Hand-over after the visit to a restaurant chain

The chain runs large family restaurants and is short of staff to carry dishes. It wants a waitress-shaped delivery robot with two trays, dressed in the branch's own cap, scarf and apron. It takes food from kitchen to table and returns when a guest touches it. It will order 200 a year and aims at a factory cost of about 2,500 euros each.

**Load.** 6 kg on the upper tray and 4 kg on the lower. Guests lean on trays, so allow 150 N down on the middle of the front rim of either one. The upper tray is at least 400 x 250 mm, with its rim 900 to 1,100 mm above the floor. The lower one takes dishes 120 mm tall. Trays come off for washing without tools.

**Room.** At most 600 mm wide, 700 mm long and 1.75 m high, cap included. It must turn round in a 900 mm aisle.

**Floor.** Indoor tiles, often wet, with lips up to 1.5 mm and slopes up to 1 in 30. A magnetic strip 30 mm wide is already laid, with 125 kHz tags at the tables.

**Running.** At least 0.7 m/s. Fully loaded, it stops within 0.4 m on a dry or wet floor. It runs eight hours at a mean of 50 W. The chain's chargers are 24 V.

**Safety.** It must not fall when pushed with 60 N at shoulder height, 1.2 m up. It must notice people and chairs ahead. When it is switched off or flat, one waiter must be able to wheel it away with less than 40 N.

**Handling and service.** No more than 45 kg empty, so that two people can lift it into a van. Branches have no technician. A visiting fitter must reach batteries and electronics without pulling the figure apart, and spilt soup must not reach them.

---

**What the dining room asks of a tall figure**

The pieces add up to an estimated 50.5 kg, or 60.5 kg with food. Three cases size the robot:

- Driving: rolling at 3% takes 18 N, and 0.3 m/s² takes another 18 N. That is 18 N a wheel.
- A hand on the lower tray's front rim, 450 mm ahead of the column. With food the moment is 150 × 0.45 + 60 × 0.29 + 40 × 0.339 = 98 N m.
- A push of 60 N at 1.215 m, which is 73 N m on a base that must hide under a skirt.

**Turning in a 900 mm aisle**

| Choice | Taken | Rejected |
|---|---|---|
| Drive | Two driven wheels at mid-length: the tray corner swings at 383 mm, a 766 mm circle | Driven wheels at the rear caster line: 538 mm, a 1.08 m circle |
| Support | Casters in pairs, front and rear | One caster at each end: the body sways |
| Energy | Two 12 V 22 Ah lead batteries, 12.6 kg | Lithium: some 8 kg lighter, but dearer, and it removes low ballast |
| Skin | Vacuum-formed ABS | Injection moulding: steel tools for skirt panels 895 mm high, for 200 sets a year |
| Arms | Fixed | Moving: motors and joints that the job does not need |

Lead batteries hold 24 × 22 = 528 Wh at their 20-hour rating. At 50 W they give some 7% less, about 490 Wh or 9.8 hours; aged to 80%, 7.8 hours. The cost aim settles batteries, skin and arms. Lithium would meet the mass limit, but the push that topples the robot would fall with the weight, from about 66 N to 66 × 42.5/50.5 = 56 N, below the 60 N asked. The wider base that the robot still needs may make up for this, so lithium must be weighed again with it.

**Wheels that follow tiles without rocking the body**

Each drive swings on a 10 mm pin, 90 mm ahead of the axle of its 120 mm wheel. The tyre can drop 4 mm and rise 6 mm. A coil spring of 2.05 N/mm, compressed 19 mm, gives 39 N, or 39 × 130/90 = 56 N at the tyre. The drive's own weight brings that to about 78 N. Two thirds of the robot's weight stays on the casters.

With single casters on the centreline, these springs alone would resist sideways lean. They give 377 N m per radian, and the loaded body's weight takes back 279. A 60 N push would lean it to its stops. So the casters stand 96 mm to each side, and a rubber tube joins each spring after about 1 mm of rise at the wheel.

The casters are 350 mm apart fore and aft, as far as they can swivel inside the hem. Four aluminium feet beyond them hang 5 mm above the floor and catch a tipped robot. The caster treads are crowned, because flat ones would scrub too hard when the robot turns on the spot.

**Torque and brakes**

A 45 W, 3,000 rpm motor gives 0.143 N m. Through a 20:1 worm at 70% that is 2.0 N m, or 33 N at the tyre, against 18 N needed. The driver is limited to 1.4 N m, 23 N a wheel. That still climbs 1 in 30, which takes 19 N, and lies below the 27 N that a wet tyre grips. A blocked robot therefore stalls instead of spinning its wheels.

The wheel sits outside its two 6001 bearings, so the outer one carries 38/16 = 2.4 times the tyre load: 185 N at rest, far below its rating. An Oldham coupling keeps wheel load out of the gearbox.

Spring-applied brakes close on either stop button or without power. A release button opens them with the robot switched off, and the worms can be driven backward.

Down slopes the controller holds 0.5 m/s, from a tag laid ahead of each descent to one at its foot. At 0.8 m/s the loaded robot would roll on for about 0.5 m on wet tiles.

**Plates at arm's length**

The arm shells carry no food. Inside each is a bent S355 tube, 20 × 2 mm. Half of 98 N m on a section modulus of 464 mm³ gives 106 MPa at the shoulder bend. Two 6 mm dowels, 48.5 mm apart, stop each arm from turning; the more heavily loaded one takes 49,000/48.5 + 125/2 = 1,070 N. The 30 × 30 × 2 mm column, with its rounded corners, has a modulus of about 1,810 mm³ and sees 54 MPa.

The upper tray lies on a bent aluminium frame, and the lower one in a cradle hung below. Bonded studs and thumb nuts hold both trays, so no hole pierces them.

**Making 200 a year**

| Pieces | Material | Process and what it asks |
|---|---|---|
| Bottom plate, motor brackets, battery tray, waist plate | S235 | laser and bend; tabs grow from the sheet |
| Middle and top plates, drip cover, sensor bracket | 5052 | laser and bend; pressed-in nuts in the thin decks and bracket |
| Tray frame, tray cradle | 5052, 3 mm | laser and bend, painted |
| Column, shoulder bar | S235 tube | sawn, welded |
| Arm tubes, flanges, caster beams | S355 | bent tube; laser-cut plate |
| Pillars | 11SMnPb30 | hexagon bar, turned |
| Axles | C45 | turned, ground |
| Hubs, bearing housings, pivot supports | 6061 | turned or milled |
| Tyres | natural rubber | moulded on the hub |
| Skirt, torso, head, arms, trays | ABS | vacuum formed; torso, head and arms are parted where they are widest |
| Shoulder covers | ABS | injection moulded |
| Ribs, head frame, sensor plate | ABS | laser-cut |
| Screen bezel, eyes | PETG | printed |

Formed shells and welded frames vary, so the skirt and the torso's lower edge have 7.5 mm holes round M4 screws, under 14 mm washers. That leaves 1.75 mm of float each way.

**Seeing, speaking and staying dry**

Bought parts include gearmotors, drivers, casters, touch screen, tag reader and guide sensor. There are nine ultrasonic sensors: five look ahead, two behind, and two sit under the upper tray, toed out past its corners. A touch pad on the left tray bracket sends the robot home. Its plug enters at mid-height, as a lead at the pad's foot would hang only 100 mm above the lower tray's floor.

Two stop buttons are wired in series, one on the back and one beside the chest sign, 1.12 m up. Without the second, whoever stands in front would have only the touch pad and the belly button.

One loom climbs the column. The tray leads run inside the left arm and unplug at the shoulder and under the tray. Motor leads have a slack loop for the swing. A rubber collar closes the waist, and a drip cover roofs the main board and the rail with breaker and relay.

**Building and opening it**

The drives, casters and decks go together first, then the welded column and the battery pack. Arms, head, torso, skirt and trays follow, then the branch's own apron and scarf, tied on, and its cap, held by hook-and-loop tape; their fit is to be tried. For service, once the apron is untied, each side panel comes off by five screws and carries no lead. With both off, the battery pack is unplugged, freed by four screws and drawn out backward.

**Check against the brief**

| Target | Verdict |
|---|---|
| 10 kg, and 150 N on a rim | arm tubes and column hold by calculation, at 106 of 355 MPa and 54 of 235 MPa; shoulder bar, welds, tray frame, cradle and trays to be tested |
| Upper tray | met: 450 × 300 mm, rim at 1,010 mm |
| Dishes of 120 mm below | met as drawn: about 135 mm under the hands, and 125 mm under the touch pad's plug at the left rear |
| Trays off without tools | met: four thumb nuts above, two below |
| Width, length, height | met as drawn: about 520 mm, 625 mm and 1.58 m with cap; to be checked with the wider base and the contact strip |
| Turn in 900 mm | met as drawn: 766 mm; base and strip will widen it, to be worked out |
| Lips and slopes | slope force met; lips to be tested |
| Strip and tags | sensor and reader fitted; to be tested |
| 0.7 m/s | met on the level: 0.8 m/s; missed down slopes, where the wet stop leaves only 0.5 m/s, for the chain to accept or refuse |
| Stop in 0.4 m | estimated 0.25 m dry and 0.35 m wet on the level, to be tested; down a wet 1 in 30, (40 + 18 − 20)/60.5 = 0.63 m/s² would take about 0.5 m from 0.8 m/s, so the robot goes down at 0.5 m/s; even with no rolling drag, (40 − 20)/60.5 = 0.33 m/s² then gives 0.5²/(2 × 0.33) = 0.38 m, to be tested |
| Eight hours, 24 V | met with new batteries, 9.8 hours; missed at 80% capacity, 7.8 hours, so they must be replaced sooner; to be tested on aged batteries; the chain must say whether its chargers suit lead batteries and the three-pole socket |
| 60 N push | estimated to fall at 66 N on the level and about 61 N on a 1 in 30 slope; to be tested |
| People and chairs ahead | sensors fitted; to be tested |
| Wheel away below 40 N | estimated 27 N on the level, to be tested, while the battery still gives 18 V; missed up a 1 in 30 slope, at about 44 N, and with a dead battery, which cannot open the brakes; these need levers that a waiter can reach from outside the skirt and hold open without current, and the gears must run over 4 N freer, to be measured; the casters must keep their drag, which helps the wet stop |
| 45 kg | missed: about 50.5 kg, before the changes below add to it; without batteries it is 50.5 − 12.6 = 37.9 kg, but would the chain send a fitter to take them out for each move? |
| Service access | met for batteries, main board, drivers and rail, behind ten screws; the back's buttons and the screen's lead also need shoulder covers and torso back off, which the chain must be asked about |
| Spills | collar and cover fitted; the open speaker grille and the voice module, outside the cover, still need splash guards; to be tested |
| 2,500 euros | not costed, so parts and work must be priced before release; lead batteries, formed shells and fixed arms serve it |

Weak spots, some of which must still be mended:

- Casters begin to lift at about 47 N at the shoulder, and at about 35 N just after reversing. The hem leaves no room for a longer base. As a fall at 61 N is too close to 60 N, hem, casters and feet must spread; how far, within 600 × 700 mm and the 4 mm that the drive wheels can drop at the foot of a slope, has to be worked out.
- The robot does not climb door sills. From rest hard against a lip it must back off first.
- There is no bumper; a stalled wheel is the last warning. A soft contact strip ahead of hem and trays must cut the drives and close the brakes, yet keep out of the sensors' cones and let both trays slide forward for washing. It cannot replace the sensors, as the robot rolls on for 0.25 m or more; it also adds some length and widens the 766 mm turning circle, which must stay below 900 mm.
- The front stop button is 0.32 m behind the upper tray's front rim, and dishes over 100 mm tall can hide it. A third one, in series, must go on the right tray bracket; its exact place and lead have to be worked out.
- Some edges of the bottom plate, tray frame and cradle must be broken by hand.

The model that follows does not have the wider base, the contact strip, the brake levers, the third stop button and the splash guards yet. No robot should go among guests without them, nor down a slope whose tags are not laid.

design.py (build123d, millimetres) builds the pieces and their assembly, and ends with product, the parts list, where each made piece names the folder of its shop programs. Its other words: bodies: what moves as one, the first standing still; joins: how the copies of a body hold; joints: a tree, each at 0 in the pose drawn; stops: copies that meet at the end of a range; rolls: how it runs on the floor; springs: their two ends; cables: drawn only; order: each copy with the way it comes from, and how far; show: about six seconds of the product at work; along: threaded on before the wire is fixed; bends: pressed aside as the other moves; carries: the load of its use; yearly: how many are made in a year; spec: the ratings, loads, sizes and flows of such a product; drives: what moves each axis; tools: tool points with their payload. Part 1 of 4:

FILE: design.py
"""Waitress-shaped restaurant delivery robot: two trays, two driven wheels, magnetic strip guidance.

The robot faces -y and its left side is +x. The origin lies on the floor, midway between the drive wheels.
"""

import math
from collections import namedtuple
from functools import cache

from build123d import *


# ---------------------------------------------------------------- the figure
# Rows of level sections: height, half width, front, back, y of the widest line, fullness (2 is an ellipse).
SPOKES, TIP = 32, 25  # points round a section; an end smaller than TIP is a shut tip
BOND, COAT = 0.15, 0.1  # glue line, and room for the paint under a screw or a bracket
EDGE_BREAK = 0.3  # chamfer on cut sheet edges that a hand meets

SKIRT = [
    (0, 262, -260, 246, -6, 2),
    (100, 254, -256, 240, -7, 2),
    (200, 244, -250, 231, -9, 2),
    (380, 225, -234, 217, -8, 2),
    (540, 205, -203, 203, 0, 2),
    (640, 185, -171, 192, 11, 2),
    (760, 153, -113, 176, 31, 2),
    (840, 130, -70, 164, 47, 2),
    (935, 103, -17, 152, 62, 2),
]
SKIRT_WALL, FRONT_WALL = 3, 4
HEM, WAIST = 20, 915
SEAL_T, SEAL_SQUEEZE = 3, 0.5  # the collar that shuts the waist
RESTART_Z, BLANK_Z, BLANK_D = 885, 833, 22  # the lit button under the belly
SEAM = [(-30, 64), (300, 65), (520, 66), (760, 70), (935, 68)]  # height, and degrees from the front at which the front panel ends
SEAM_LAP = 22
SKIRT_RIB = (10, 14, 60, 790)  # thickness, depth, from and to; backs the rear seam
FRONT_LIFT = FRONT_WALL + BOND  # the front panel laps over the side panels
FRONT_LEAN = 8  # its seams and its sensor windows are cut square to a plane of this lean
FRONT_PLANE = Plane.XZ.rotated((-FRONT_LEAN, 0, 0))

LEAN = 12  # the torso leans back, and is parted along that lean
SHOULDER = Vector(184, 120, 1215)
TORSO_PLANE = Plane((0, SHOULDER.Y, SHOULDER.Z), x_dir=(1, 0, 0), z_dir=(0, math.sin(math.radians(LEAN)), math.cos(math.radians(LEAN))))
TORSO = [  # in the leaning axes, from the shoulders
    (-375, 102, -79, 103, 0, 2),
    (-340, 102, -77, 98, 0, 2),
    (-305, 102, -75, 92, 0, 2),
    (-260, 103, -73, 91, 0, 2.1),
    (-210, 108, -74, 98, 0, 2.4),
    (-160, 117, -80, 108, 0, 2.7),
    (-110, 126, -90, 116, 0, 3),
    (-60, 132, -101, 119, 0, 3.2),
    (-20, 135, -98, 116, 0, 3.3),
    (10, 135, -83, 110, 0, 3.2),
    (35, 128, -63, 103, 0, 2.9),
    (52, 112, -49, 96, 0, 2.6),
    (68, 82, -38, 88, 0, 2.3),
    (85, 57, -31, 77, 0, 2.1),
    (102, 51, -29, 71, 0, 2),
]
TORSO_WALL, TORSO_DRAFT = 3, 0.06
TORSO_BELOW, TORSO_ABOVE = 355, 88  # its lower edge is tucked into the skirt
TORSO_RIB = (8, 12, -300, -25)  # thickness, depth, from and to; backs the side seams

HEAD_PARTING = 160
HEAD = [(z, half, front, back, HEAD_PARTING, 2) for z, half, front, back in [
    (1270, 41, 119, 199),
    (1300, 41, 119, 199),
    (1322, 41, 118, 199),
    (1336, 43, 110, 201),
    (1349, 48, 98, 207),
    (1366, 58, 88, 220),
    (1390, 71, 81, 242),
    (1420, 81, 77, 262),
    (1455, 86, 76, 271),
    (1485, 83, 80, 267),
    (1512, 73, 92, 252),
    (1538, 52, 112, 225),
    (1554, 28, 133, 194),
    (1560, 4, 156, 165),
]]
HEAD_WALL = 2.5
NECK_END = 1285
HEAD_FRAME_T, HEAD_POST_D, HEAD_POSTS_Z = 6, 12, (1315, 1474)
VISOR = [(0, 1478), (22, 1481), (45, 1487), (63, 1482), (73, 1462), (69, 1436), (55, 1408), (31, 1385), (0, 1374)]  # half of the window, x and z
VISOR_WALL, VISOR_LAP, VISOR_BACK = 2, 6, 138
EYE_X, EYE_Z, EYE_SPAN, EYE_RISE, EYE_LINE = 31, 1435, 28, 13, 6.5  # the middle line of an arch, with its feet at EYE_Z
EYE_PLAY, EYE_SHOULDER, EYE_BAR, LAMP_ROOM = 0.4, 2, (9, 10), (3.5, 1.8)
EYE_BOARD, EYE_BOARD_Y, EYE_BOARD_Z, EYE_BOARD_ROOM = (104, 42), 112, 1440, 3
EYE_BOARD_HOLES, EYE_SOCKET = [(x, EYE_Z - EYE_BOARD_Z) for x in (-7, 7)], (0, 14)

# The arm lies in the plane of shoulder, elbow and palm. Rows: y and z of its outer line, of its inner line, half width, fullness.
ELBOW, PALM = Vector(167, 28, 958), Vector(138, -208, 958)
ARM_PLANE = Plane(ELBOW, x_dir=ELBOW - PALM, z_dir=(ELBOW - PALM).cross(SHOULDER - ELBOW))
ARM = [
    (162, 1228, 104, 1249, 28, 2),
    (153, 1187, 84, 1213, 34, 2),
    (135, 1136, 65, 1162, 35, 2),
    (108, 1071, 43, 1096, 33, 2),
    (84, 1011, 22, 1035, 31, 2),
    (71, 972, 12, 1005, 30, 2),
    (52, 939, 3, 990, 30, 2),
    (8, 927, -14, 985, 29, 2),
    (-58, 931, -62, 984, 27, 2),
    (-116, 938, -116, 982, 24, 2),
    (-160, 940, -158, 984, 31, 2.2),
    (-204, 942, -198, 986, 35, 2.3),
    (-242, 954, -233, 987, 31, 2.3),
    (-263, 966, -256, 987, 21, 2.2),
    (-271, 974, -267, 985, 9, 2),
]
ARM_WALL, FINGER_TIP, ARM_SEAM = 2.5, 2.5, 0.18
ARM_TOP = {1: 256, -1: 226}  # of the outer and the inner half, above the elbow; under the shoulder cover
FORMER_T, FORMER_AT = 6, 165  # holds the upper arm on its tube, so far from the elbow

COVER_X = 150  # the middle of the shoulder cover's sections
COVER = [(z, half, front, back, (front + back) / 2, n) for z, half, front, back, n in [
    (1145, 71, 47, 149, 2.8),
    (1175, 72, 60, 157, 2.8),
    (1200, 73, 71, 163, 2.8),
    (1220, 70, 81, 165, 2.8),
    (1235, 60, 91, 158, 2.6),
    (1244, 40, 104, 144, 2.3),
    (1247, 7, 121, 127, 2),
]]
COVER_WALL, COVER_LOW = 2, 1168
COVER_EDGE = Plane((SHOULDER.X, 110, 1185), x_dir=(0, 1, 0), z_dir=(-0.45, 0, 1))  # its lower edge rises outward

TRIM = [(18, 1042), (28, 1045), (54, 1059), (92, 1078), (112, 1084), (110, 1066), (88, 1044), (54, 1024), (28, 1016), (18, 1024)]  # y and z
TRIM_THICK, TRIM_FACES = 2.5, 60  # degrees from the front
SIGN_W, SIGN_H, SIGN_Z, SIGN_THICK = 142, 92, 1152, 1.5

# Trays: width, depth, y of the middle, height of the rim
UPPER_TRAY = (450, 300, -170, 1010)
LOWER_TRAY = (396, 242, -219, 815)
TRAY_WALL, TRAY_DEEP, TRAY_RIM, TRAY_SLOPE, TRAY_CORNER, TRAY_BLEND = 3.7, 15, 20, 40, 28, 3
BRACKET_X, BRACKET_T = 181, 3  # inner face and thickness of the two brackets, which are the legs of one bent frame
BRACKET_TOP, BRACKET_FOOT = (-215, -68), (-292, -112)  # from y to y
BRACKET_BAR, BRACKET_WEB = 19, 56
BRACKET_WEB_Y = (-130, -172)  # middle of the web at its top and at its foot
BRACKET_FLANGE = 28  # outward, over the lower tray's rim
RIM_SCREW_X, RIM_SCREW_Y, RIM_SPACER = 202.5, (-275, -135), (7, 4.2, 5)  # beside the lower tray
CRADLE_L, CRADLE_Y, CRADLE_WINDOW, CRADLE_PLAY = 180, -215, (200, 100), 1  # under the lower tray
# No hole pierces a tray. Thumb nuts hold each by studs that are bonded under it; with these slack it slides forward and comes off for washing
UPPER_STUD_GRID, LOWER_STUD_GRID = (70, 120, 0, -160), (260, 0, 0, -275)  # pitch in x and y, and middle
TRAY_STUD, TRAY_STUD_BASE, TRAY_SLOT, THUMB_NUT, KEYHOLE = (6, 8), (18, 2.6), 19, (24, 6), (25, 20)  # keyhole: its eye, and how far that lies ahead
PAD, PAD_GLASS, PAD_KEY_D = (50, 86, 32), 1.5, 30  # the exit pad on the left bracket
PAD_Z, PAD_SCREWS, PAD_SOCKET_AT, PAD_SOCKET_HOLE = 930, (34, -10), 0, 14  # its plug passes under the hand and over dishes 120 mm tall
# Two small ultrasonic sensors on a tongue under the upper tray are toed out, so that their cones reach past its corners 250 mm ahead
TRAY_SONAR, TRAY_SONAR_AT, TRAY_SONAR_TOE, TRAY_SONAR_SCREWS, TONGUE_W = (31, 20, 11), (80, -258), 12, 24, 200

# Dress
CAP_EDGE = [(60, 1535), (108, 1529), (148, 1515), (178, 1492), (193, 1455), (197, 1410), (216, 1372)]  # y and z
CAP_BAND = (16, 2)  # its turned-up edge: width and thickness
CAP_KNOT = (0, 252, 1385)
SCARF = [(1287, 71, 90, 215, 144, 2.1), (1298, 59, 101, 211, 147, 2), (1310, 53, 106, 208, 151, 2), (1320, 48, 110, 206, 155, 2), (1329, 44, 112, 202, 158, 2)]
# Rows of the knot: one edge, the other edge, half thickness, fullness. Rows of the tails: x, z and lift of either edge, half thickness.
SCARF_KNOT = [(-10, 101, 1320, 6, 101, 1320, 4, 2), (-17, 93, 1311, 13, 93, 1311, 10, 2), (-19, 85, 1299, 15, 85, 1299, 12, 2), (-15, 77, 1288, 11, 77, 1288, 9, 2), (-8, 73, 1282, 4, 73, 1282, 4, 2)]
SCARF_TAILS = [
    [(-7, 1283, 10, 7, 1289, 10, 4), (8, 1258, 8, 44, 1272, 9, 5), (36, 1226, 7, 86, 1242, 9, 4), (72, 1192, 6, 108, 1206, 8, 4), (108, 1158, 5, 114, 1162, 5, 2.5)],
    [(-6, 1291, 11, -6, 1279, 11, 4), (-42, 1280, 20, -38, 1262, 9, 5), (-80, 1262, 22, -66, 1250, 10, 5), (-108, 1240, 18, -88, 1232, 9, 4), (-110, 1212, 8, -102, 1210, 7, 2.5)],
]
APRON_TOP = [(-100, 862), (-55, 868), (10, 890), (70, 906), (200, 908)]  # y and z
APRON_HEM = 588
APRON_EDGE = [(62, 852), (112, 812), (150, 755)]  # x and z
APRON_SIDE = [(-12, 770), (21, 687), (70, APRON_HEM - 1)]  # y and z
APRON_STRINGS = [[(8, 852), (53, 816), (100, 728), (117, 650), (124, 582)], [(-8, 852), (-24, 800), (-38, 720), (-49, 645)]]
APRON_STRING_W = 17
APRON_KNOT = (852, 9)  # height and radius
APRON_BOW = [(-2, 848, 5, -2, 858, 5, 2), (-18, 841, 7, -22, 862, 7, 4), (-34, 830, 7, -46, 858, 7, 4), (-48, 822, 6, -60, 840, 6, 2)]  # its loop, in rows like the scarf's tails
CLOTH = 2

# ---------------------------------------------------------------- chassis
WHEEL_D, WHEEL_W, TRACK, TREAD = 120, 30, 420, 6
AXLE_Z = WHEEL_D / 2
Deck = namedtuple("Deck", "z t r")
BOTTOM, MIDDLE, TOP = Deck(20, 4, 228), Deck(150, 3, 226), Deck(385, 3, 204)
PILLAR_AF, PILLAR_THREAD, PILLAR_TAP, PILLAR_STUD, STUD_RELIEF = 16, 8, 18, 16, (6.2, 2.5)
PILLAR_X, PILLARS_Y = 150, (-116, 104)
PILLARS = [(x, y) for y in PILLARS_Y for x in (PILLAR_X, -PILLAR_X)]
TAB_PLAY, SHELL_HOLE = 0.3, 5  # between a tab and the shell that is screwed to it; a hole that locates a piece on an M4 screw
FLOAT_HOLE, SHELL_WASHER = 7.5, (14, 4.3, 1.5)  # at a tab the screw may lie 1.75 off; pillars, column foot, bends and jig add up to 1.5
HEM_SCREW_Z, HEM_SCREWS, HEM_TAB_W = 42, (53, -53, 115, 172, -115, -172), 24  # degrees from the front
SEAM_SCREW_Z, SEAM_SCREWS, REAR_SCREWS, TAB_W = 412, (62, -62), (168, -168), 16
WAIST_SCREW_Z, WAIST_SCREWS = 812, (35, -35, 118, -118)
TORSO_SCREW_AT, TORSO_SCREWS = -342, (65, -65, 150, -150)

# ISO 2338 dowels, in pairs: pressed into one piece; the other slips on by one hole and one slot, which leaves the pitch 1 mm of play each way
DOWEL_D, DOWEL_L, DOWEL_SLIP, DOWEL_SLOT, DOWEL_LEAD_IN = 6, 12, 6.02, (8, 6.03), 0.3

# The casters stand as far ahead and behind as they can swivel inside the hem; beyond them four feet, clear of the floor, catch the robot if it is tipped.
CASTER_X, CASTER_REACH = 96, 65  # beyond the pillars
CASTERS = [(x, y + math.copysign(CASTER_REACH, y)) for y in PILLARS_Y for x in (CASTER_X, -CASTER_X)]
CASTER_H, CASTER_D, CASTER_W, CASTER_TRAIL, CASTER_PLATE, CASTER_HOLES, CASTER_ROOM = 70, 50, 20, 20, (50, 2.5), 38, 98
CASTER_CROWN = 15  # radius across the tread: on its small patch a loaded caster swivels within the drivers' current limit
BEAM_T, BEAM_W, BEAM_LUG = 6, 28, 14
ANTI_TIP_X, ANTI_TIP_REACH, ANTI_TIP_D, ANTI_TIP_GAP, ANTI_TIP_LUG = 62, 112, 16, 5, 10
ANTI_TIPS = [(x, y + math.copysign(ANTI_TIP_REACH, y)) for y in PILLARS_Y for x in (ANTI_TIP_X, -ANTI_TIP_X)]

# Each drive swings by itself about a low pin ahead of its wheel: 4 mm down and 6 up, for tile lips and the foot of a 1:25 slope.
# A soft spring gives each tyre 78 N and leaves two thirds of the weight on the casters; 1 mm up, a rubber joins in, so that the wide wheels steady the body sideways.
# Sizes in x are those of the left side.
DROOP, BUMP, PIVOT_Y, PIVOT_Z, PIN_D = -2.5, 4, -90, 38, 10
MOTOR_FACE, LEG_T, LEG_GAP, WEB_TOP = 112, 4, 50, 95
LEG_OUT = MOTOR_FACE + 2 * LEG_T + LEG_GAP
DRIVE_X = (MOTOR_FACE + LEG_OUT) / 2
LEG = [(-80, WEB_TOP), (-80, 80), (-103, 48), (-103, 27), (-20, 32), (16, 32), (71, 80), (71, WEB_TOP)]  # y and z
DRIVE_WINDOW = (52, -45, 26)  # in the bottom plate: from x outward, from y to y
SUPPORT, SUPPORT_BORE_Y, SUPPORT_SCREWS = (45, 50, 30), -13, [(-14, 3), (14, 16)]
SUPPORT_DOWELS = [(-x, y) for x, y in SUPPORT_SCREWS]
BUSH_D, BUSH_L, BUSH_FLANGE = 14, 12, (18, 2)
SPRING_Y, SPRING_D, SPRING_WIRE, SPRING_COILS, SPRING_FREE = 40, 38, 2.8, 7, 72  # 39 N fitted
POST_D, GUIDE_D, GUIDE_SLOT, BUFFER_T, BUFFER_GRIP, POST_TAP = 18, 10, (20, 12), 3, 0.3, 18
BUMP_RUBBER, BUMP_GAP = (24, 16), 1.5  # 75 Shore A: 66 N/mm at the tyre
SEAT_D, SEAT_PILOT, SEAT_FLANGE = BUMP_RUBBER[1] + BUFFER_GRIP, (31.5, 6), (39, 2)
SPRING_EYE, SPRING_EYE_SCREWS = (50, 62, 4), [(-14, -23), (14, 23)]
SPRING_FITTED = MIDDLE.z - SEAT_FLANGE[1] - WEB_TOP
DROOP_STOP, BUMP_STOP = (round(PIVOT_Z + (face - PIVOT_Z) / math.cos(a) + (SPRING_Y + SEAT_D / 2 - PIVOT_Y) * math.tan(a), 1)
                         for face, a in ((WEB_TOP - LEG_T, math.radians(DROOP)), (WEB_TOP, math.radians(BUMP))))
# A worm gear motor with four M5 on either face; motor, brake and encoder point forward, and rise over the caster beam.
GEARBOX_W, GEARBOX_D, WORM_OFFSET, WORM_CASE, MOTOR_RISE = 54, 64, 31, (-34, 38), 8
MOTOR_D, MOTOR_PILOT, MOTOR_PCD, MOTOR_SHAFT = 52, 25, 40, 25
MOTOR_L, BRAKE, ENCODER = 95, (46, 28), (44, 15)
MOTOR_TAIL = WORM_CASE[1] + MOTOR_L + BRAKE[1] + ENCODER[1]
COUPLING_D, COUPLING_L, COUPLING_X = 30, 33, 125
AXLE_D, BEARING_D, BEARING_W, COLLAR_D, COLLAR_L = 12, 28, 8, 15, 8  # bearing 6001
SLIP, TIGHT = 0.03, 0.01  # off and on the shaft
INNER_BEARING = LEG_OUT - 2
OUTER_BEARING = INNER_BEARING + BEARING_W + COLLAR_L
HUB_X = OUTER_BEARING + BEARING_W
HUB_NOSE, HUB_L, HUB_RECESS, HUB_HOLES = (16, TRACK / 2 - WHEEL_W / 2 - HUB_X), 22, 94, (5, 20, 62)  # holes: count, diameter, circle
AXLE_FROM, AXLE_TO, AXLE_TAP = 146, HUB_X + HUB_L - 1, 13
KEY_W, KEY_L, KEY_DEEP, KEYWAY_TO, KEYS = 4, 10, 2.5, 7.8, (153, HUB_X + 11)  # DIN 6885 A
NOSE_NOTCH = 5  # the hub's nose bears on the inner ring only and is too slim to close over the keyway, so it is open there
SPIGOT, HOUSING_FLANGE, HOUSING_D, HOUSING_LIP, HOUSING_PCD = (34, 7), (56, 5), 37, (24, 2), 46
CIRCLIP = (29.4, 1.3)  # DIN 472, 28 mm bore
END_WASHER = (22, 3)

# The batteries are wired on the bench, as a pack on their tray. It is fused, ends in a shrouded socket, and slides in from behind.
BATTERY, BATTERY_X, BATTERY_POSTS = (77, 181, 167), 38.5, (22, 78, 9)  # 12 V 22 Ah block
BATTERY_Y = 40  # behind the axle, against the weight on the trays
TERMINAL_D, TERMINAL_TAP, BOOT, POST_FUSE, FUSE_LUG = 12, 10, (18, 16), (24, 44, 20), 2  # M5 posts; the main fuse sits on the plus post
BATTERY_TRAY, TIE_X, TIE_L, CLAMP_BAR, CLAMP_PAD = (50, 2, 16), 86, 190, (196, 24, 4), 3
PACK_EARS, PACK_SCREWS, PACK_TONGUE, WELD_NUT = (224, 44), (206, 26), (60, 68), (11, 5)
PACK_SOCKET, PACK_NOSE, PACK_SOCKET_Z, PACK_STUDS, PACK_STUD, PACK_POLES = (48, 36, 16), (15, 30, 11), 44, 28, (3, 25), 14
BATTERY_Z = MIDDLE.z + MIDDLE.t + BATTERY_TRAY[1]
BATTERY_TOP = BATTERY_Z + BATTERY[2]
DRIVER, DRIVER_AT, EAR = (58, 76, 28), (140, -32), (10, 2)
READER, READER_Y, VOICE, VOICE_Y = (50, 70, 20), -140, (40, 60, 16), -160
GUIDE_SENSOR, GUIDE_Y, GUIDE_Z = (91, 17, 50), -215, 22
SENSOR_BAY = (144, -84)  # width and end of the open bay in the bottom plate
SENSOR_PLATE_T, SENSOR_PLATE, SENSOR_PLATE_SCREWS = 6, [(50, -60), (50, -152), (32, -182), (32, GUIDE_Y + 1)], (72, -72)
GUIDE_BRACKET, GUIDE_SCREWS, GUIDE_FOOT_SCREWS = (60, 3, 30), (40, 56), (32, -195)
BARREL_D, BARREL_L, BARREL_NUT = 18, 64, (24, 4)  # M18 x 1 sensors
# Ultrasonic sensors, with cones of 15 degrees a side. 250 mm ahead, where the robot must brake, those at the hem reach down to 33 mm, the height of a toe;
# the upper cone passes 20 mm under the lower tray. Two more look backward.
HEM_SONAR_Z, HEM_SONAR_X, KNEE_SONAR_Z, UPPER_SONAR_Z, REAR_SONAR = 100, 140, 182, 720, 168  # the last in degrees from the front
FRONT_SONARS = {"left": (HEM_SONAR_X, HEM_SONAR_Z), "right": (-HEM_SONAR_X, HEM_SONAR_Z), "middle": (0, HEM_SONAR_Z), "knee": (0, KNEE_SONAR_Z), "upper": (0, UPPER_SONAR_Z)}
DECK_SONARS = {"left": 38, "right": 38, "knee": 18, "left rear": 22, "right rear": 22}  # on the middle plate: how far the tab stands behind the window
UPPER_SONAR, SONAR_ARM = 40, (-16, 756)  # its arm bends down at this y, and upright at this z
SENSOR_TAB_W, SENSOR_HOLE, SENSOR_SUNK, REAR_SUNK, TAB_RELIEF = 34, 23, 3, 5.5, (5, 26)
# The GX16 charging socket stands on the middle plate, behind a window: no lead ties a side panel to the chassis.
SOCKET_D, SOCKET_AT, SOCKET_SUNK, SOCKET_WINDOW_D = 16, (190, -135), 11, 24
RAIL_X, RAIL, RAIL_SCREWS = -110, (35, 146, 7.5), 132  # top-hat rail, EN 60715
MINUS_Y, BREAKER_Y, RELAY_Y, CHARGE_Y, MODULE_W, RELAY_W, MODULE = -38, 0, 25, 50, 18, 30, (80, 40, 62)
MAIN_BOARD, MAIN_BOARD_AT, MAIN_STANDOFF, BOARD_T, BOARD_CORNER = (130, 100), (108, 0), 12, 1.6, 3
MAIN_BOARD_HOLES = [(x, side * y) for x, y in ((-60, 45), (-2, 30), (60, 45)) for side in (-1, 1)]
MAIN_BOARD_Z = TOP.z + MAIN_STANDOFF
HOOD_W, HOOD_T, HOOD_TOP, HOOD_X, HOOD_SCREWS, HOOD_DOOR = 136, 2, 530, (178, 198), (190, 96), (76, 510)  # in x: its walls, the ends of its feet
SOCKETS = {  # on the main board: x, y, turn
    "supply": (-57, -18, 90), "charger": (-57, -3, 90), "coil": (-57, 9, 90), "restart": (-57, 24, 90),
    "voice": (-46, -43, 0), "reader": (-31, -43, 0), "guide": (-14, -43, 0), "right sonar": (6, -43, 0), "middle sonar": (23, -43, 0), "left sonar": (40, -43, 0),
    "left driver": (58, -24, 90), "left brake": (58, -8, 90), "right brake": (58, 4, 90), "right driver": (58, 21, 90),
    "knee sonar": (12, -18, 0), "left rear sonar": (28, -19, 0), "right rear sonar": (44, -19, 0), "release": (8, 17, 0),
    "upper sonar": (-46, 43, 0), "stop": (-32, 43, 0), "screen": (-17, 43, 0), "eyes": (-1, 43, 0), "button": (17, 43, 0), "tray": (40, 43, 0),
}
PLUG_D, PLUG_L, PLUG_THREAD, PLUG_NOSE = 10, 22, 8, 6  # keyed M8 plugs, IEC 61076-2-104
GROMMET_HOLE, GROMMET_WALL = 28, 3
GROMMET_BORE = GROMMET_HOLE - 2 * GROMMET_WALL
MOTOR_WAY, SENSOR_WAY, SONAR_WAY = (38, -84), (0, -122), (122, -130)
BOARD_WAY, SIGNAL_WAY, BATTERY_WAY, DRIVER_WAY, WAIST_WAY = (112, -74), (68, -74), (-50, -48), (-178, 0), (0, 82)

# ---------------------------------------------------------------- frame and back
COLUMN_W, COLUMN_WALL = 30, 2
FOOT_T, FOOT_L, FOOT_BEAMS, FOOT_SPINE = 6, 328, ((-130, -102), (82, 144)), 60
COLUMN_Z = TOP.z + TOP.t + FOOT_T
COLUMN_TOP = SHOULDER.Z - COLUMN_W / 2
WAIST_PLATE = Deck(835, 4, 60)
WAIST_Y, WAIST_PIN = 62, (5, 40)  # the plate lies on a spring pin, ISO 8752, while it is welded
SHOULDER_BAR, BAR_HOLE = 188, (42, 20)
FLANGE_D, FLANGE_T, FLANGE_PCD, TUBE_PILOT = 76, 6, 56, 4
FLANGE_SCREWS, FLANGE_DOWELS = (-60, 0, 60), (-120, 120)  # degrees from the top: a straight driver reaches the screws over the arm
TUBE_D, TUBE_WALL, TUBE_BEND = 20, 2, 40
TRAY_POST_D, TRAY_POST_Y, TRAY_POST_PILOT, TRAY_POST_TAP = 12, (-92, -190), (10, 2.5), 13
NECK_W, NECK_T, NECK_BEND, NECK_FROM, NECK_TOP, NECK_SCREWS_Z = 32, 6, 14, 108, 1385, (1297, 1372)
TORSO_POST_D, CHEST_POST_Z, BACK_POST_Z, COVER_POST_X, TORSO_POST_TAP = 12, 1158, SHOULDER.Z, 144, 12
SADDLES_Z = (500, 700, 900)
SCREEN, SCREEN_BODY, SCREEN_SCREWS, SCREEN_AT = (136, 94, 4), (116, 74, 26), (126, 84), -58  # 5 inch touch screen
BEZEL, BEZEL_Y, WINDOW_PLAY, WINDOW_R = (144, 102), 123, 1, 7
BUTTON_AT, POWER_D, STOP_D = (-152, 16), 19, 22  # along the lean, and degrees from the middle of the back; the stop button's hole is to IEC 60947
RELEASE_AT = -200  # the brakes' release button, under the power button
FRONT_STOP_AT, STOP_RIM = (-115, -50), 29  # the second stop button, beside the chest sign: along the lean, and degrees from the front; diameter of its rim
SPEAKER_AT, SPEAKER, SPEAKER_SCREWS, SPEAKER_RING, SPEAKER_Y = -268, (50, 20), 41, (68, 46), -56
GRILLE_D, GRILLE = 3, ((0, 1), (7, 6), (14, 12), (21, 18))  # radius and count


# ================================================================ lofted bodies
def eased(rows, count):
    """Rows at even steps on smooth curves through the given ones."""
    steps = [math.dist(a[:4], b[:4]) for a, b in zip(rows, rows[1:])]
    rates = [[(v - u) / h for u, v in zip(a, b)] for a, b, h in zip(rows, rows[1:], steps)]
    slopes = [rates[0], *([(p * g + q * h) / (h + g) for p, q in zip(a, b)] for a, b, h, g in zip(rates, rates[1:], steps, steps[1:])), rates[-1]]
    out = []
    for i in range(count):
        s, k = i * sum(steps) / (count - 1), 0
        while k < len(steps) - 1 and s > steps[k]:
            s, k = s - steps[k], k + 1
        t, h = s / steps[k], steps[k]
        out.append([(1 + 2 * t) * (1 - t) ** 2 * a + t * (1 - t) ** 2 * h * p + t * t * (3 - 2 * t) * b + t * t * (t - 1) * h * q
                    for a, b, p, q in zip(rows[k], rows[k + 1], slopes[k], slopes[k + 1])])
    return out


def oval(n):
    """Points round a unit superellipse."""
    turns = [(math.cos(k * math.tau / SPOKES), math.sin(k * math.tau / SPOKES)) for k in range(SPOKES)]
    return [(c / (r := (abs(c) ** n + abs(s) ** n) ** (1 / n)), s / r) for c, s in turns]


def level_rings(rows, count, x=0, draft=0):
    """Level sections, each starting at the front; with draft, both halves lean in from the widest line."""
    return [[Vector(x + half * s * (1 - draft * abs(c) * (1 - abs(c))), mid - c * (mid - front if c > 0 else back - mid), z) for c, s in oval(n)]
            for z, half, front, back, mid, n in eased(rows, count)]


def path_rings(rows, count):
    """Sections of a limb or ribbon between two edge lines."""
    rows = eased(rows, count)
    middles = [(Vector(r[:3]) + Vector(r[3:6])) / 2 for r in rows]
    rings = []
    for k, row in enumerate(rows):
        across = Vector(row[:3]) - middles[k]
        side = (middles[min(k + 1, count - 1)] - middles[max(k - 1, 0)]).cross(across).normalized() * row[6]
        ring = [middles[k] + side * c - across * s for c, s in oval(row[7])]
        rings.append(ring[SPOKES // 8:] + ring[:SPOKES // 8])
    return rings


def inset_rings(rings, inset):
    """The sections moved inward, square to the surface; inset is a size or a function of the place."""
    out, last = [], len(rings) - 1
    for k, ring in enumerate(rings):
        before, after = rings[max(k - 1, 0)], rings[min(k + 1, last)]
        normals = [(ring[(j + 1) % SPOKES] - ring[j - 1]).cross(after[j] - before[j]).normalized() for j in range(SPOKES)]
        points = [p - n * (inset(p) if callable(inset) else inset) for p, n in zip(ring, normals)]
        if k in (0, last):
            square = (ring[SPOKES // 4] - ring[0]).cross(ring[SPOKES // 2] - ring[0])
            tip = k and not callable(inset) and (ring[SPOKES // 2] - ring[0]).length < TIP
            end = Plane(ring[0], z_dir=square).offset(-inset) if tip else Plane(sum(points, Vector()) / SPOKES, z_dir=square)
            points = [end.intersect(Axis(p, p - q)) for p, q in zip(points, out[-1])] if tip else [p.project_to_plane(end) for p in points]
        out.append(points)
    return out


def lofted(rings, inset=0):
    return Solid.make_loft([Wire([Edge.make_spline(ring, periodic=True, parameters=list(range(SPOKES + 1)))]) for ring in inset_rings(rings, inset)])


def walled(rings, outer, inner, shut=False):
    """The wall between two insets of a body: open at its start, and at its end unless that is shut."""
    bodies = [lofted(rings, inset) for inset in (outer, inner)]
    starts, ends = ([min(body.faces().filter_by(GeomType.PLANE), key=lambda f: (f.center() - ring[0]).length) for body in bodies] for ring in (rings[0], rings[-1]))
    rims = [Face.make_surface_from_curves(a.edge(), b.edge()) for a, b in ([starts] if shut else [starts, ends])]
    return Solid(Shell([*(body.faces().sort_by(SortBy.AREA)[-1] for body in bodies), *rims, *(ends if shut else [])]))


def on_arm_plane(y, z):
    n, o = ARM_PLANE.z_dir, ARM_PLANE.origin
    return Vector(o.X - (n.Y * (y - o.Y) + n.Z * (z - o.Z)) / n.X, y, z)


SKIRT_RINGS = level_rings(SKIRT, 14)
TORSO_RINGS = [[TORSO_PLANE.from_local_coords(p) for p in ring] for ring in level_rings(TORSO, 36, draft=TORSO_DRAFT)]
HEAD_RINGS = level_rings(HEAD, 30)
COVER_RINGS = level_rings(COVER, 14, COVER_X)
ARM_RINGS = path_rings([(*on_arm_plane(*r[:2]), *on_arm_plane(*r[2:4]), *r[4:]) for r in ARM], 44)


@cache
def skirt(inset=0):
    return lofted(SKIRT_RINGS, inset)


@cache
def torso(inset=0):
    return lofted(TORSO_RINGS, inset)


@cache
def head(inset=0):
    return lofted(HEAD_RINGS, inset)


@cache
def arm(inset=0):
    return lofted(ARM_RINGS, inset)


def within(plane, solid):
    """A solid as seen from a plane's own axes."""
    return solid.moved(plane.location.inverse())


def block(x, y, z):
    """A box from and to along each axis."""
    return Solid.make_box(x[1] - x[0], y[1] - y[0], z[1] - z[0], Plane((x[0], y[0], z[0])))


FAR = (-700, 1700)


def mirrored(part):
    with BuildPart() as other:
        add(part)
        mirror(about=Plane.YZ, mode=Mode.REPLACE)
    return other.part


def spot(body, inside, way):
    """Where a line from inside leaves a body: a plane on its surface, with z outward and x level."""
    point, normal = max(body.find_intersection_points(Axis(inside, way)), key=lambda hit: hit[0].dot(Vector(way)))
    normal = normal if normal.dot(Vector(way)) > 0 else -normal
    return Plane(point, x_dir=Vector(0, 0, 1).cross(normal), z_dir=normal)


def bearing_of(degrees):
    """The level direction so many degrees from the front toward the robot's left."""
    return Vector(math.sin(math.radians(degrees)), -math.cos(math.radians(degrees)), 0)


SKIRT_ROWS = eased(SKIRT, 400)


def skirt_row(z):
    return min(SKIRT_ROWS, key=lambda row: abs(row[0] - z))


def skirt_spot(z, degrees, inset=0):
    return spot(skirt(inset), (0, skirt_row(z)[4], z), bearing_of(degrees))


def torso_spot(along, degrees, inset=0):
    return spot(torso(inset), TORSO_PLANE.offset(along).origin, TORSO_PLANE.from_local_coords(bearing_of(degrees)) - TORSO_PLANE.origin)


def seated(plane, body, radius, pick):
    """Where a flat ring comes to lie on a curved wall: pick is max from outside, min from inside."""
    starts = [plane.from_local_coords((radius * c, radius * s, -12)) for c, s in oval(2)[::8]]
    return plane.offset(pick(min((plane.to_local_coords(p).Z for p, _ in body.find_intersection_points(Axis(start, plane.z_dir))), key=abs) for start in starts))


def seam_line():
    """Where the front panel ends on the robot's left, from the floor up."""
    points = []
    for z, degrees in eased(SEAM, 9):
        _, half, front, _, mid, _ = skirt_row(z)
        points.append(Vector((half + FRONT_LIFT) * bearing_of(degrees).X, mid + (mid - front + FRONT_LIFT) * bearing_of(degrees).Y, z))
    return points


def visor_outline():
    with BuildSketch(Plane.XZ) as window:
        with BuildLine():
            Spline(*VISOR, *[(-x, z) for x, z in VISOR[-2:0:-1]], periodic=True)
        make_face()
    return window.sketch


# ================================================================ holes, sheet metal and places
UP, DOWN, AHEAD, BEHIND = (0, 0, 1), (0, 0, -1), (0, -1, 0), (0, 1, 0)
LEFT, RIGHT = SIDES = (1, -1)
ON_FLOOR = (Align.CENTER, Align.CENTER, Align.MIN)
UNDER = (Align.CENTER, Align.CENTER, Align.MAX)
CLEARANCE = {3: 3.4, 4: 4.5, 5: 5.5, 6: 6.6, 8: 9}
COUNTERSINK = {3: 6.8, 4: 9.1}  # ISO 10642
PILOT_D, CLINCH_HOLE, STANDOFF_D, INSERT_D = 2.3, 5.4, 4.2, 5  # for ST2.9 screws, self-clinching M4 nuts, self-clinching M3 standoffs and heat-set M4 inserts
Bore = namedtuple("Bore", "mouth d depth how sink", defaults=("drill", 0))  # how: drill, tap, ream or slot


def facing(point, out=UP):
    out = Vector(out).normalized()
    return Plane(point, x_dir=(1, 0, 0) if abs(out.Z) > 0.999 else Vector(UP).cross(out), z_dir=out)


def turned_round(plane):
    return Plane(plane.origin, x_dir=plane.x_dir, z_dir=-plane.z_dir)


def other_side(plane):
    """Where the mirrored piece stands."""
    o, x, z = plane.origin, plane.x_dir, plane.z_dir
    return Plane((-o.X, o.Y, o.Z), x_dir=(x.X, -x.Y, -x.Z), z_dir=(-z.X, z.Y, z.Z))


def local(plane, place):
    return Plane(plane.location.inverse() * place.location)


def on_axle(x, y=0, z=AXLE_Z, out=1):
    """A place on each side, left first, with z outward along the axle and x up."""
    return [Plane((side * x, y, z), x_dir=UP, z_dir=(side * out, 0, 0)) for side in SIDES]


def grid(dx, dy, x=0, y=0):
    return sorted({(x + i * dx / 2, y + k * dy / 2) for i in SIDES for k in SIDES})


def ring_of(pcd, count, start=0):
    return [(pcd / 2 * math.cos(a), pcd / 2 * math.sin(a)) for a in (math.radians(start + 360 * k / count) for k in range(count))]


def on_flange(angles):
    return [(FLANGE_PCD / 2 * math.cos(a), FLANGE_PCD / 2 * math.sin(a)) for a in map(math.radians, angles)]


def spread(plane, points):
    return [Plane(plane.from_local_coords(p), x_dir=plane.x_dir, z_dir=plane.z_dir) for p in points]


def level(z, points, out=UP):
    return [facing((x, y, z), out) for x, y in points]


def drills(holes):
    """What a list of holes takes out of a piece."""
    cutters = []
    for mouth, d, depth, _, sink in holes:
        rim = [(sink / 2, 3), (sink / 2, 0), (d / 2, (d - sink) / 2)] if sink else [(d / 2, 3)]
        section = Face(Wire.make_polygon([(r, 0, z) for r, z in [(0, 3), *rim, (d / 2, -depth), (0, -depth)]]))
        cutters.append(Solid.revolve(section, 360, Axis.Z).moved(mouth.location))
    return cutters


def sheet_section(line, t, radius):
    """The section of a bent sheet, from the corners of its middle line."""
    corners = [Vector(p) for p in line]
    ways = [(b - a).normalized() for a, b in zip(corners, corners[1:])]
    lefts = [Vector(-w.Y, w.X) for w in ways]
    mitres = [lefts[0], *((a + b) / (1 + a.dot(b)) for a, b in zip(lefts, lefts[1:])), lefts[-1]]
    faces = {side: [p + m * side * t / 2 for p, m in zip(corners, mitres)] for side in SIDES}
    with BuildSketch() as section:
        Polygon(*faces[RIGHT], *faces[LEFT][::-1], align=None)
        for k in range(1, len(corners) - 1):
            inside = LEFT if ways[k - 1].cross(ways[k]).Z > 0 else RIGHT
            for side in SIDES:
                fillet(section.vertices().sort_by_distance(faces[side][k])[0], radius if side == inside else radius + t)
    return section.sketch


def edges_broken(bent, t):
    """A sheet piece with its outline chamfered on both faces."""
    with BuildPart() as sheet:
        add(bent)
        skins = sheet.faces().filter_by(lambda face: 2 * face.area / face.outer_wire().length > t)
        rims = [edge for face in skins for edge in face.outer_wire().edges()]
        chamfer([edge for edge in rims if rims.count(edge) == 1], EDGE_BREAK)
    return sheet.part


def tab(deck, face, width, past, root=30):
    """An arm of a deck, bent up or down so that its outside lies in a plane, and ending so far past that plane's origin."""
    outward = Vector(face.z_dir.X, face.z_dir.Y, 0).normalized()
    side = Plane((face.origin.X, face.origin.Y, 0), x_dir=outward, z_dir=outward.cross(Vector(UP)))
    middle, slope = side.to_local_coords(face.offset(-deck.t / 2).origin), side.to_local_coords(side.origin + face.y_dir)
    corner = middle + slope * ((deck.z + deck.t / 2 - middle.Y) / slope.Y)
    with BuildPart() as lug:
        with BuildSketch(side):
            add(sheet_section([corner - Vector(root, 0), corner, middle + (middle - corner).normalized() * past], deck.t, deck.t + 1))
        extrude(amount=width / 2, both=True)
    return lug.part


def tab_room(deck, face, width):
    """The relief round an arm that is bent inside its deck's edge."""
    foot = face.origin + face.y_dir * ((deck.z - face.origin.Z) / face.y_dir.Z)
    with BuildSketch(Plane(foot, x_dir=face.x_dir, z_dir=UP)) as room:
        RectangleRounded(width + 2 * TAB_RELIEF[0], 2 * TAB_RELIEF[1], 2)
    return room.sketch


def turned(profile):
    """A round piece along z, from its half section as (diameter, z)."""
    with BuildPart() as piece:
        with BuildSketch(Plane.XZ):
            Polygon(*[(d / 2, z) for d, z in profile], align=None)
        revolve(axis=Axis.Z)
    return piece.part


def lift_at(degrees):
    """The inset of the skirt's outside: the front panel stands proud."""
    return -FRONT_LIFT if abs(degrees) < SEAM[0][1] else 0


def skirt_fixing(z, degrees, width, lapped=False):
    """The plane of a screw's head on the skirt, and that of the tab behind it."""
    outside = skirt_spot(z, degrees, lift_at(degrees))
    inside = -BOND if lift_at(degrees) and not lapped else SKIRT_WALL
    return outside, seated(outside, skirt(inside + TAB_PLAY), width / 2, min)


HEM_FIXINGS = [skirt_fixing(HEM_SCREW_Z, a, HEM_TAB_W) for a in HEM_SCREWS]
SEAM_FIXINGS = [skirt_fixing(SEAM_SCREW_Z, a, TAB_W, lapped=True) for a in SEAM_SCREWS]
REAR_FIXINGS = [skirt_fixing(SEAM_SCREW_Z, a, TAB_W) for a in REAR_SCREWS]
WAIST_FIXINGS = [skirt_fixing(WAIST_SCREW_Z, a, TAB_W) for a in WAIST_SCREWS]
TORSO_FIXINGS = [(p := torso_spot(TORSO_SCREW_AT, a, -COAT), seated(p, torso(TORSO_WALL + TAB_PLAY), TAB_W / 2, min)) for a in TORSO_SCREWS]
FRONT_WINDOWS = {name: facing(spot(skirt(-FRONT_LIFT), (x, 0, z), AHEAD).origin, AHEAD) for name, (x, z) in FRONT_SONARS.items()}
REAR_WINDOWS = {name: facing(skirt_spot(HEM_SONAR_Z, side * REAR_SONAR).origin, bearing_of(side * REAR_SONAR)) for name, side in (("left rear", LEFT), ("right rear", RIGHT))}
SONAR_HOLES = [facing(window.offset(-FRONT_WALL / 2).origin, FRONT_PLANE.z_dir) for window in FRONT_WINDOWS.values()]
SENSORS = {name: window.offset(-sunk) for windows, sunk in ((FRONT_WINDOWS, SENSOR_SUNK), (REAR_WINDOWS, REAR_SUNK)) for name, window in windows.items()}
SENSOR_TABS = {**{name: {**FRONT_WINDOWS, **REAR_WINDOWS}[name].offset(-behind) for name, behind in DECK_SONARS.items()},
               "middle": facing((0, GUIDE_Y, HEM_SONAR_Z), AHEAD), "upper": FRONT_WINDOWS["upper"].offset(-UPPER_SONAR)}
SENSOR_SHEETS = {**dict.fromkeys(DECK_SONARS, MIDDLE.t), "middle": GUIDE_BRACKET[1], "upper": WAIST_PLATE.t}
SENSOR_NUTS = [*(SENSOR_TABS[name] for name in SENSORS), *(turned_round(SENSOR_TABS[name].offset(-SENSOR_SHEETS[name])) for name in SENSORS)]
SOCKET_WINDOW = skirt_spot(*SOCKET_AT)
SOCKET = SOCKET_WINDOW.offset(-SOCKET_SUNK)
SOCKET_NUT = turned_round(SOCKET.offset(-MIDDLE.t))
BLANK = seated(skirt_spot(BLANK_Z, 0, -FRONT_LIFT), skirt(-FRONT_LIFT), BLANK_D / 2, max)
RESTART_BUTTON = seated(skirt_spot(RESTART_Z, 0, -FRONT_LIFT), skirt(-FRONT_LIFT), POWER_D / 2, max)
POWER_BUTTON = seated(torso_spot(BUTTON_AT[0], 180 - BUTTON_AT[1]), torso(), POWER_D / 2, max)
RELEASE_BUTTON = seated(torso_spot(RELEASE_AT, 180 - BUTTON_AT[1]), torso(-COAT), POWER_D / 2, max)
STOP_BUTTON = seated(torso_spot(BUTTON_AT[0], 180 + BUTTON_AT[1]), torso(), STOP_D / 2, max)
FRONT_STOP = seated(torso_spot(*FRONT_STOP_AT), torso(-COAT), STOP_RIM / 2, max)
PANEL_NUT_RIM = 3
BLANK_NUT, RESTART_NUT, POWER_NUT, RELEASE_NUT, STOP_NUT, FRONT_STOP_NUT = (turned_round(seated(p, wall, d / 2 + PANEL_NUT_RIM, min)) for p, wall, d in (
    (BLANK, skirt(-BOND), BLANK_D), (RESTART_BUTTON, skirt(-BOND), POWER_D),
    (POWER_BUTTON, torso(TORSO_WALL), POWER_D), (RELEASE_BUTTON, torso(TORSO_WALL), POWER_D), (STOP_BUTTON, torso(TORSO_WALL), STOP_D),
    (FRONT_STOP, torso(TORSO_WALL), STOP_D)))
POST_LINES = [facing(spot(torso(-COAT), (0, SHOULDER.Y, z), way).origin, way) for z, way in ((CHEST_POST_Z, AHEAD), (BACK_POST_Z, BEHIND))]
CHEST_SCREW, BACK_SCREW = POST_LINES[0], seated(POST_LINES[1], torso(-COAT), 4, max)
CHEST_POST_END, BACK_POST_END = (seated(line, torso(TORSO_WALL + BOND), TORSO_POST_D / 2, min) for line in POST_LINES)
CHEST_POST_L, BACK_POST_L = (round(abs(p.origin.Y - SHOULDER.Y) - COLUMN_W / 2, 1) for p in (CHEST_POST_END, BACK_POST_END))
COVER_POST = facing((COVER_POST_X, SHOULDER.Y + TUBE_D / 2, SHOULDER.Z), BEHIND)
COVER_SCREW = seated(facing(spot(lofted(COVER_RINGS), COVER_POST.origin, BEHIND).origin, BEHIND), lofted(COVER_RINGS, -COAT), 4, max)
COVER_POST_L = round(seated(COVER_SCREW, lofted(COVER_RINGS, COVER_WALL + BOND), TORSO_POST_D / 2, min).origin.Y - COVER_POST.origin.Y, 1)
TRIM_PLANE = facing((0, SHOULDER.Y, TRIM[0][1]), bearing_of(TRIM_FACES))
SCREEN_SEAT = Plane(TORSO_PLANE.location * facing((0, BEZEL_Y, SCREEN_AT), BEHIND).location)
SPEAKER_SEAT = Plane(TORSO_PLANE.location * facing((0, SPEAKER_Y, SPEAKER_AT), BEHIND).location)

BOTTOM_FACE, MIDDLE_FACE, TOP_FACE = (deck.z + deck.t for deck in (BOTTOM, MIDDLE, TOP))
GUIDE_POSTS = [(side * DRIVE_X, SPRING_Y) for side in SIDES]
SUPPORTS = [(side * DRIVE_X, PIVOT_Y - SUPPORT_BORE_Y) for side in SIDES]
SUPPORT_HOLES, SUPPORT_PINS = ([(x + dx, y + dy) for x, y in SUPPORTS for dx, dy in pattern] for pattern in (SUPPORT_SCREWS, SUPPORT_DOWELS))
SPRING_EYE_HOLES = [(side * (DRIVE_X + dx), SPRING_Y + dy) for side in SIDES for dx, dy in SPRING_EYE_SCREWS]
GEARMOTORS = [Plane((side * (MOTOR_FACE - GEARBOX_W / 2), 0, AXLE_Z), x_dir=Vector(UP).rotate(Axis.X, -MOTOR_RISE), z_dir=(1, 0, 0)) for side in SIDES]
SENSOR_FACE = BOTTOM_FACE + SENSOR_PLATE_T
SENSOR_PLATE_HOLES = grid(SENSOR_PLATE_SCREWS[0], 0, 0, SENSOR_PLATE_SCREWS[1])
TERMINALS = [(side * BATTERY_X + pole * BATTERY_POSTS[0], BATTERY_Y + BATTERY_POSTS[1]) for side in SIDES for pole in SIDES]  # from plus to minus
TERMINAL_TOP = BATTERY_TOP + BATTERY_POSTS[2]
BEAM_FACE = CASTER_H + BEAM_T
READER_HOLES = grid(READER[1] + EAR[0], 0, 0, READER_Y)
GUIDE_FOOT_HOLES = grid(GUIDE_FOOT_SCREWS[0], 0, 0, GUIDE_FOOT_SCREWS[1])
DRIVERS = [(side * DRIVER_AT[0], DRIVER_AT[1]) for side in SIDES]
DRIVER_HOLES = [p for at in DRIVERS for p in grid(0, DRIVER[1] + EAR[0], *at)]
VOICE_HOLES = grid(VOICE[1] + EAR[0], 0, 0, VOICE_Y)
RAIL_HOLES = grid(0, RAIL_SCREWS, RAIL_X)
BOARD_HOLES = [(MAIN_BOARD_AT[0] + x, MAIN_BOARD_AT[1] + y) for x, y in MAIN_BOARD_HOLES]
HOOD_HOLES = grid(2 * HOOD_SCREWS[0], HOOD_SCREWS[1])
TIE_HOLES, TIE_RODS = grid(2 * TIE_X, 0), grid(2 * TIE_X, 0, 0, BATTERY_Y)
PACK_HOLES, PACK_ORIGIN = grid(*PACK_SCREWS, 0, BATTERY_Y), facing((0, BATTERY_Y, MIDDLE_FACE))
PACK_SEAT = facing((0, BATTERY_Y + BATTERY[1] / 2 + 2 * BATTERY_TRAY[1], MIDDLE_FACE + PACK_SOCKET_Z), BEHIND)
PACK_STUD_SEATS = spread(PACK_SEAT, grid(0, PACK_STUDS))
MIDDLE_WAYS = [SENSOR_WAY, *((side * x, y) for x, y in (MOTOR_WAY, SONAR_WAY) for side in SIDES)]
TOP_WAYS = [BOARD_WAY, SIGNAL_WAY, BATTERY_WAY, DRIVER_WAY]

TRAY_UNDERSIDE, LOWER_UNDERSIDE = (size[3] - TRAY_DEEP - TRAY_WALL for size in (UPPER_TRAY, LOWER_TRAY))
CRADLE_TOP = LOWER_TRAY[3] - TRAY_WALL - COAT
BRACKET_SOLE = CRADLE_TOP + RIM_SPACER[2]
UPPER_STUDS, LOWER_STUDS = grid(*UPPER_STUD_GRID), grid(*LOWER_STUD_GRID)
LEFT_POSTS = [(round(on_arm_plane(y, ELBOW.Z).X, 1), y) for y in TRAY_POST_Y]

TRAY_POSTS = [(side * x, y) for side in SIDES for x, y in LEFT_POSTS]
RIM_SCREWS = [(side * RIM_SCREW_X, y) for side in SIDES for y in RIM_SCREW_Y]
WEB_ENDS = [Vector(BRACKET_X + BRACKET_T, y, z) for y, z in zip(BRACKET_WEB_Y, (TRAY_UNDERSIDE - BRACKET_BAR, LOWER_TRAY[3] + BRACKET_BAR))]
WEB_UP = (WEB_ENDS[0] - WEB_ENDS[1]).normalized()
PAD_SEAT = Plane(WEB_ENDS[0] + WEB_UP * ((PAD_Z - WEB_ENDS[0].Z) / WEB_UP.Z), x_dir=WEB_UP.cross(Vector(1, 0, 0)), z_dir=(1, 0, 0))
PAD_SOCKET = spread(PAD_SEAT, [(0, PAD_SOCKET_AT)])[0]
PAD_HOLES = spread(PAD_SEAT, grid(PAD_SCREWS[0], 0, 0, PAD_SCREWS[1]))
TRAY_SONARS = [Plane((side * TRAY_SONAR_AT[0], TRAY_SONAR_AT[1], TRAY_UNDERSIDE - BRACKET_T), x_dir=bearing_of(90 + side * TRAY_SONAR_TOE), z_dir=UP) for side in SIDES]
TRAY_SONAR_HOLES = [p for at in TRAY_SONARS for p in spread(at.offset(BRACKET_T), grid(TRAY_SONAR_SCREWS, 0))]
TRAY_PLUGS = [*(facing(at.from_local_coords((0, TRAY_SONAR[1] / 2, -TRAY_SONAR[2] / 2)), at.y_dir) for at in TRAY_SONARS), turned_round(PAD_SOCKET)]
ARM_EXIT = on_arm_plane(sum(TRAY_POST_Y) / 2, ELBOW.Z)
TUBE_START = Vector(SHOULDER_BAR / 2 + FLANGE_T - TUBE_PILOT, SHOULDER.Y, SHOULDER.Z)
TUBE_CORNERS = [TUBE_START, SHOULDER, ELBOW, PALM]
ARM_SOCKET = facing(TUBE_START, (-1, 0, 0)).offset(PLUG_L / 2)
FORMER_PLANE = Plane(ELBOW + (SHOULDER - ELBOW).normalized() * FORMER_AT, x_dir=ARM_PLANE.z_dir, z_dir=SHOULDER - ELBOW)
HEAD_FRAME_FACE = HEAD_PARTING - HEAD_FRAME_T / 2
NECK_HOLES, HEAD_POSTS = ([facing((0, HEAD_FRAME_FACE, z), BEHIND) for z in heights] for heights in (NECK_SCREWS_Z, HEAD_POSTS_Z))
HEAD_SCREWS = [seated(facing(spot(head(), p.origin, BEHIND).origin, BEHIND), head(-COAT), 3, max) for p in HEAD_POSTS]
NECK_POST_L, HEAD_POST_L = (round(seated(p, head(HEAD_WALL + BOND), HEAD_POST_D / 2, min).origin.Y - HEAD_FRAME_FACE, 1) for p in HEAD_SCREWS)
EYE_BOARD_SEAT = facing((0, EYE_BOARD_Y, EYE_BOARD_Z), AHEAD)
EYE_FACE = EYE_BOARD_SEAT.offset(BOARD_T)


# ================================================================ decks
def tapped(places, d, depth):
    return [Bore(p, d, depth, "tap") for p in places]


def reamed(places, d, depth):
    """Dowel holes, with a lead-in."""
    return [Bore(p, d, depth, "ream", round(d + 2 * DOWEL_LEAD_IN, 1)) for p in places]


def slip_pair(places, depth):
    """For two dowels: a hole, and a slot whose x points at that hole."""
    hole, other = places
    return *reamed([hole], DOWEL_SLIP, depth), Bore(Plane(other.origin, x_dir=hole.origin - other.origin, z_dir=other.z_dir), DOWEL_SLOT[1], depth, "slot")


def dowel_slot(slot):
    with BuildPart() as cutter:
        with BuildSketch(slot.mouth):
            SlotOverall(*DOWEL_SLOT)
        extrude(amount=-slot.depth)
        with BuildSketch(slot.mouth):
            SlotOverall(*(size + 2 * DOWEL_LEAD_IN for size in DOWEL_SLOT))
        extrude(amount=-DOWEL_LEAD_IN, taper=45)
    return cutter.part


def clinched(places, depth):
    """Holes for self-clinching nuts, which are pressed in from the far side."""
    return [Bore(p, CLINCH_HOLE, depth) for p in places]


def rib_room(deck):
    """Room for the rib behind the skirt's rear seam."""
    return block(FAR, (round(skirt_row(deck.z)[3]) - SKIRT_WALL - SKIRT_RIB[1] - 4, 300), FAR)


BOTTOM_PLATE_HOLES = tapped([*level(BOTTOM_FACE, SENSOR_PLATE_HOLES), *(behind for _, behind in HEM_FIXINGS)], 4, BOTTOM.t)
SUPPORT_SEATS, SUPPORT_SLOTS = zip(*(slip_pair(level(BOTTOM_FACE, pins), BOTTOM.t) for pins in (SUPPORT_PINS[:2], SUPPORT_PINS[2:])))


def bent_bottom_plate():
    with BuildPart() as plate:
        with BuildSketch(Plane.XY.offset(BOTTOM.z)):
            Circle(BOTTOM.r)
            for x, y in CASTERS:
                SlotCenterPoint((1.5 * x, 1.5 * y), (x, y), CASTER_ROOM, mode=Mode.SUBTRACT)
            with Locations(*ANTI_TIPS):
                Circle(ANTI_TIP_LUG, mode=Mode.SUBTRACT)
            with GridLocations(TRACK + WHEEL_W + 10, 0, 2, 1):
                RectangleRounded(2 * WHEEL_W + 20, WHEEL_D, 8, mode=Mode.SUBTRACT)
            inner, front, rear = DRIVE_WINDOW
            with Locations(*grid(2 * inner + BOTTOM.r, 0, 0, (front + rear) / 2)):
                RectangleRounded(BOTTOM.r, rear - front, 8, mode=Mode.SUBTRACT)
            with Locations((0, SENSOR_BAY[1] - BOTTOM.r / 2)):
                RectangleRounded(SENSOR_BAY[0], BOTTOM.r, 12, mode=Mode.SUBTRACT)
            with Locations(*PILLARS):
                Circle(CLEARANCE[8] / 2, mode=Mode.SUBTRACT)
            with Locations(*SUPPORT_HOLES, *GUIDE_POSTS):
                Circle(CLEARANCE[6] / 2, mode=Mode.SUBTRACT)
        extrude(amount=BOTTOM.t)
        add([tab(BOTTOM, behind, HEM_TAB_W, 10, 40) for _, behind in HEM_FIXINGS])
        add([*drills([*BOTTOM_PLATE_HOLES, *SUPPORT_SEATS]), *map(dowel_slot, SUPPORT_SLOTS)], mode=Mode.SUBTRACT)
    return plate.part


def make_bottom_plate():
    return edges_broken(bent_bottom_plate(), BOTTOM.t)


MIDDLE_PLATE_HOLES = clinched(level(MIDDLE_FACE, DRIVER_HOLES + PACK_HOLES), MIDDLE.t)
MIDDLE_TABS = [*(Bore(SENSOR_TABS[name], BARREL_D + 0.5, MIDDLE.t) for name in DECK_SONARS), Bore(SOCKET, SOCKET_D + 0.5, MIDDLE.t)]


def make_middle_plate():
    with BuildPart() as plate:
        with BuildSketch(Plane.XY.offset(MIDDLE.z)):
            Circle(MIDDLE.r)
            with Locations(*PILLARS):
                Circle(CLEARANCE[8] / 2, mode=Mode.SUBTRACT)
            with Locations(*GUIDE_POSTS):
                Circle(CLEARANCE[6] / 2, mode=Mode.SUBTRACT)
            with Locations(*MIDDLE_WAYS):
                Circle(GROMMET_HOLE / 2, mode=Mode.SUBTRACT)
            corner = SENSOR_TABS["left"].origin + (-SENSOR_TAB_W / 2 - TAB_RELIEF[0], TAB_RELIEF[1], 0)
            with Locations(*grid(2 * corner.X + MIDDLE.r, 0, 0, corner.Y - MIDDLE.r / 2)):
                RectangleRounded(MIDDLE.r, MIDDLE.r, 2, mode=Mode.SUBTRACT)
        extrude(amount=MIDDLE.t)
        add(rib_room(MIDDLE), mode=Mode.SUBTRACT)
        for face in (SOCKET, *(SENSOR_TABS[name] for name in REAR_WINDOWS)):
            extrude(tab_room(MIDDLE, face, SENSOR_TAB_W), amount=MIDDLE.t, dir=UP, mode=Mode.SUBTRACT)
        add([tab(MIDDLE, hole.mouth, SENSOR_TAB_W, SENSOR_TAB_W / 2) for hole in MIDDLE_TABS])
        add(drills(MIDDLE_PLATE_HOLES + MIDDLE_TABS), mode=Mode.SUBTRACT)
    return plate.part


TOP_PLATE_NUTS = clinched([*level(TOP_FACE, RAIL_HOLES + VOICE_HOLES + HOOD_HOLES), *(behind for _, behind in SEAM_FIXINGS + REAR_FIXINGS)], TOP.t)
TOP_PLATE_HOLES = [*TOP_PLATE_NUTS, *(Bore(p, STANDOFF_D, TOP.t) for p in level(TOP_FACE, BOARD_HOLES))]


def make_top_plate():
    with BuildPart() as plate:
        with BuildSketch(Plane.XY.offset(TOP.z)):
            Circle(TOP.r)
            with Locations(*PILLARS):
                Circle(CLEARANCE[8] / 2, mode=Mode.SUBTRACT)
            with Locations(*TOP_WAYS):
                Circle(GROMMET_HOLE / 2, mode=Mode.SUBTRACT)
        extrude(amount=TOP.t)
        add(rib_room(TOP), mode=Mode.SUBTRACT)
        add([tab(TOP, behind, TAB_W, 8, 36) for _, behind in SEAM_FIXINGS + REAR_FIXINGS])
        add(drills(TOP_PLATE_HOLES), mode=Mode.SUBTRACT)
    return plate.part
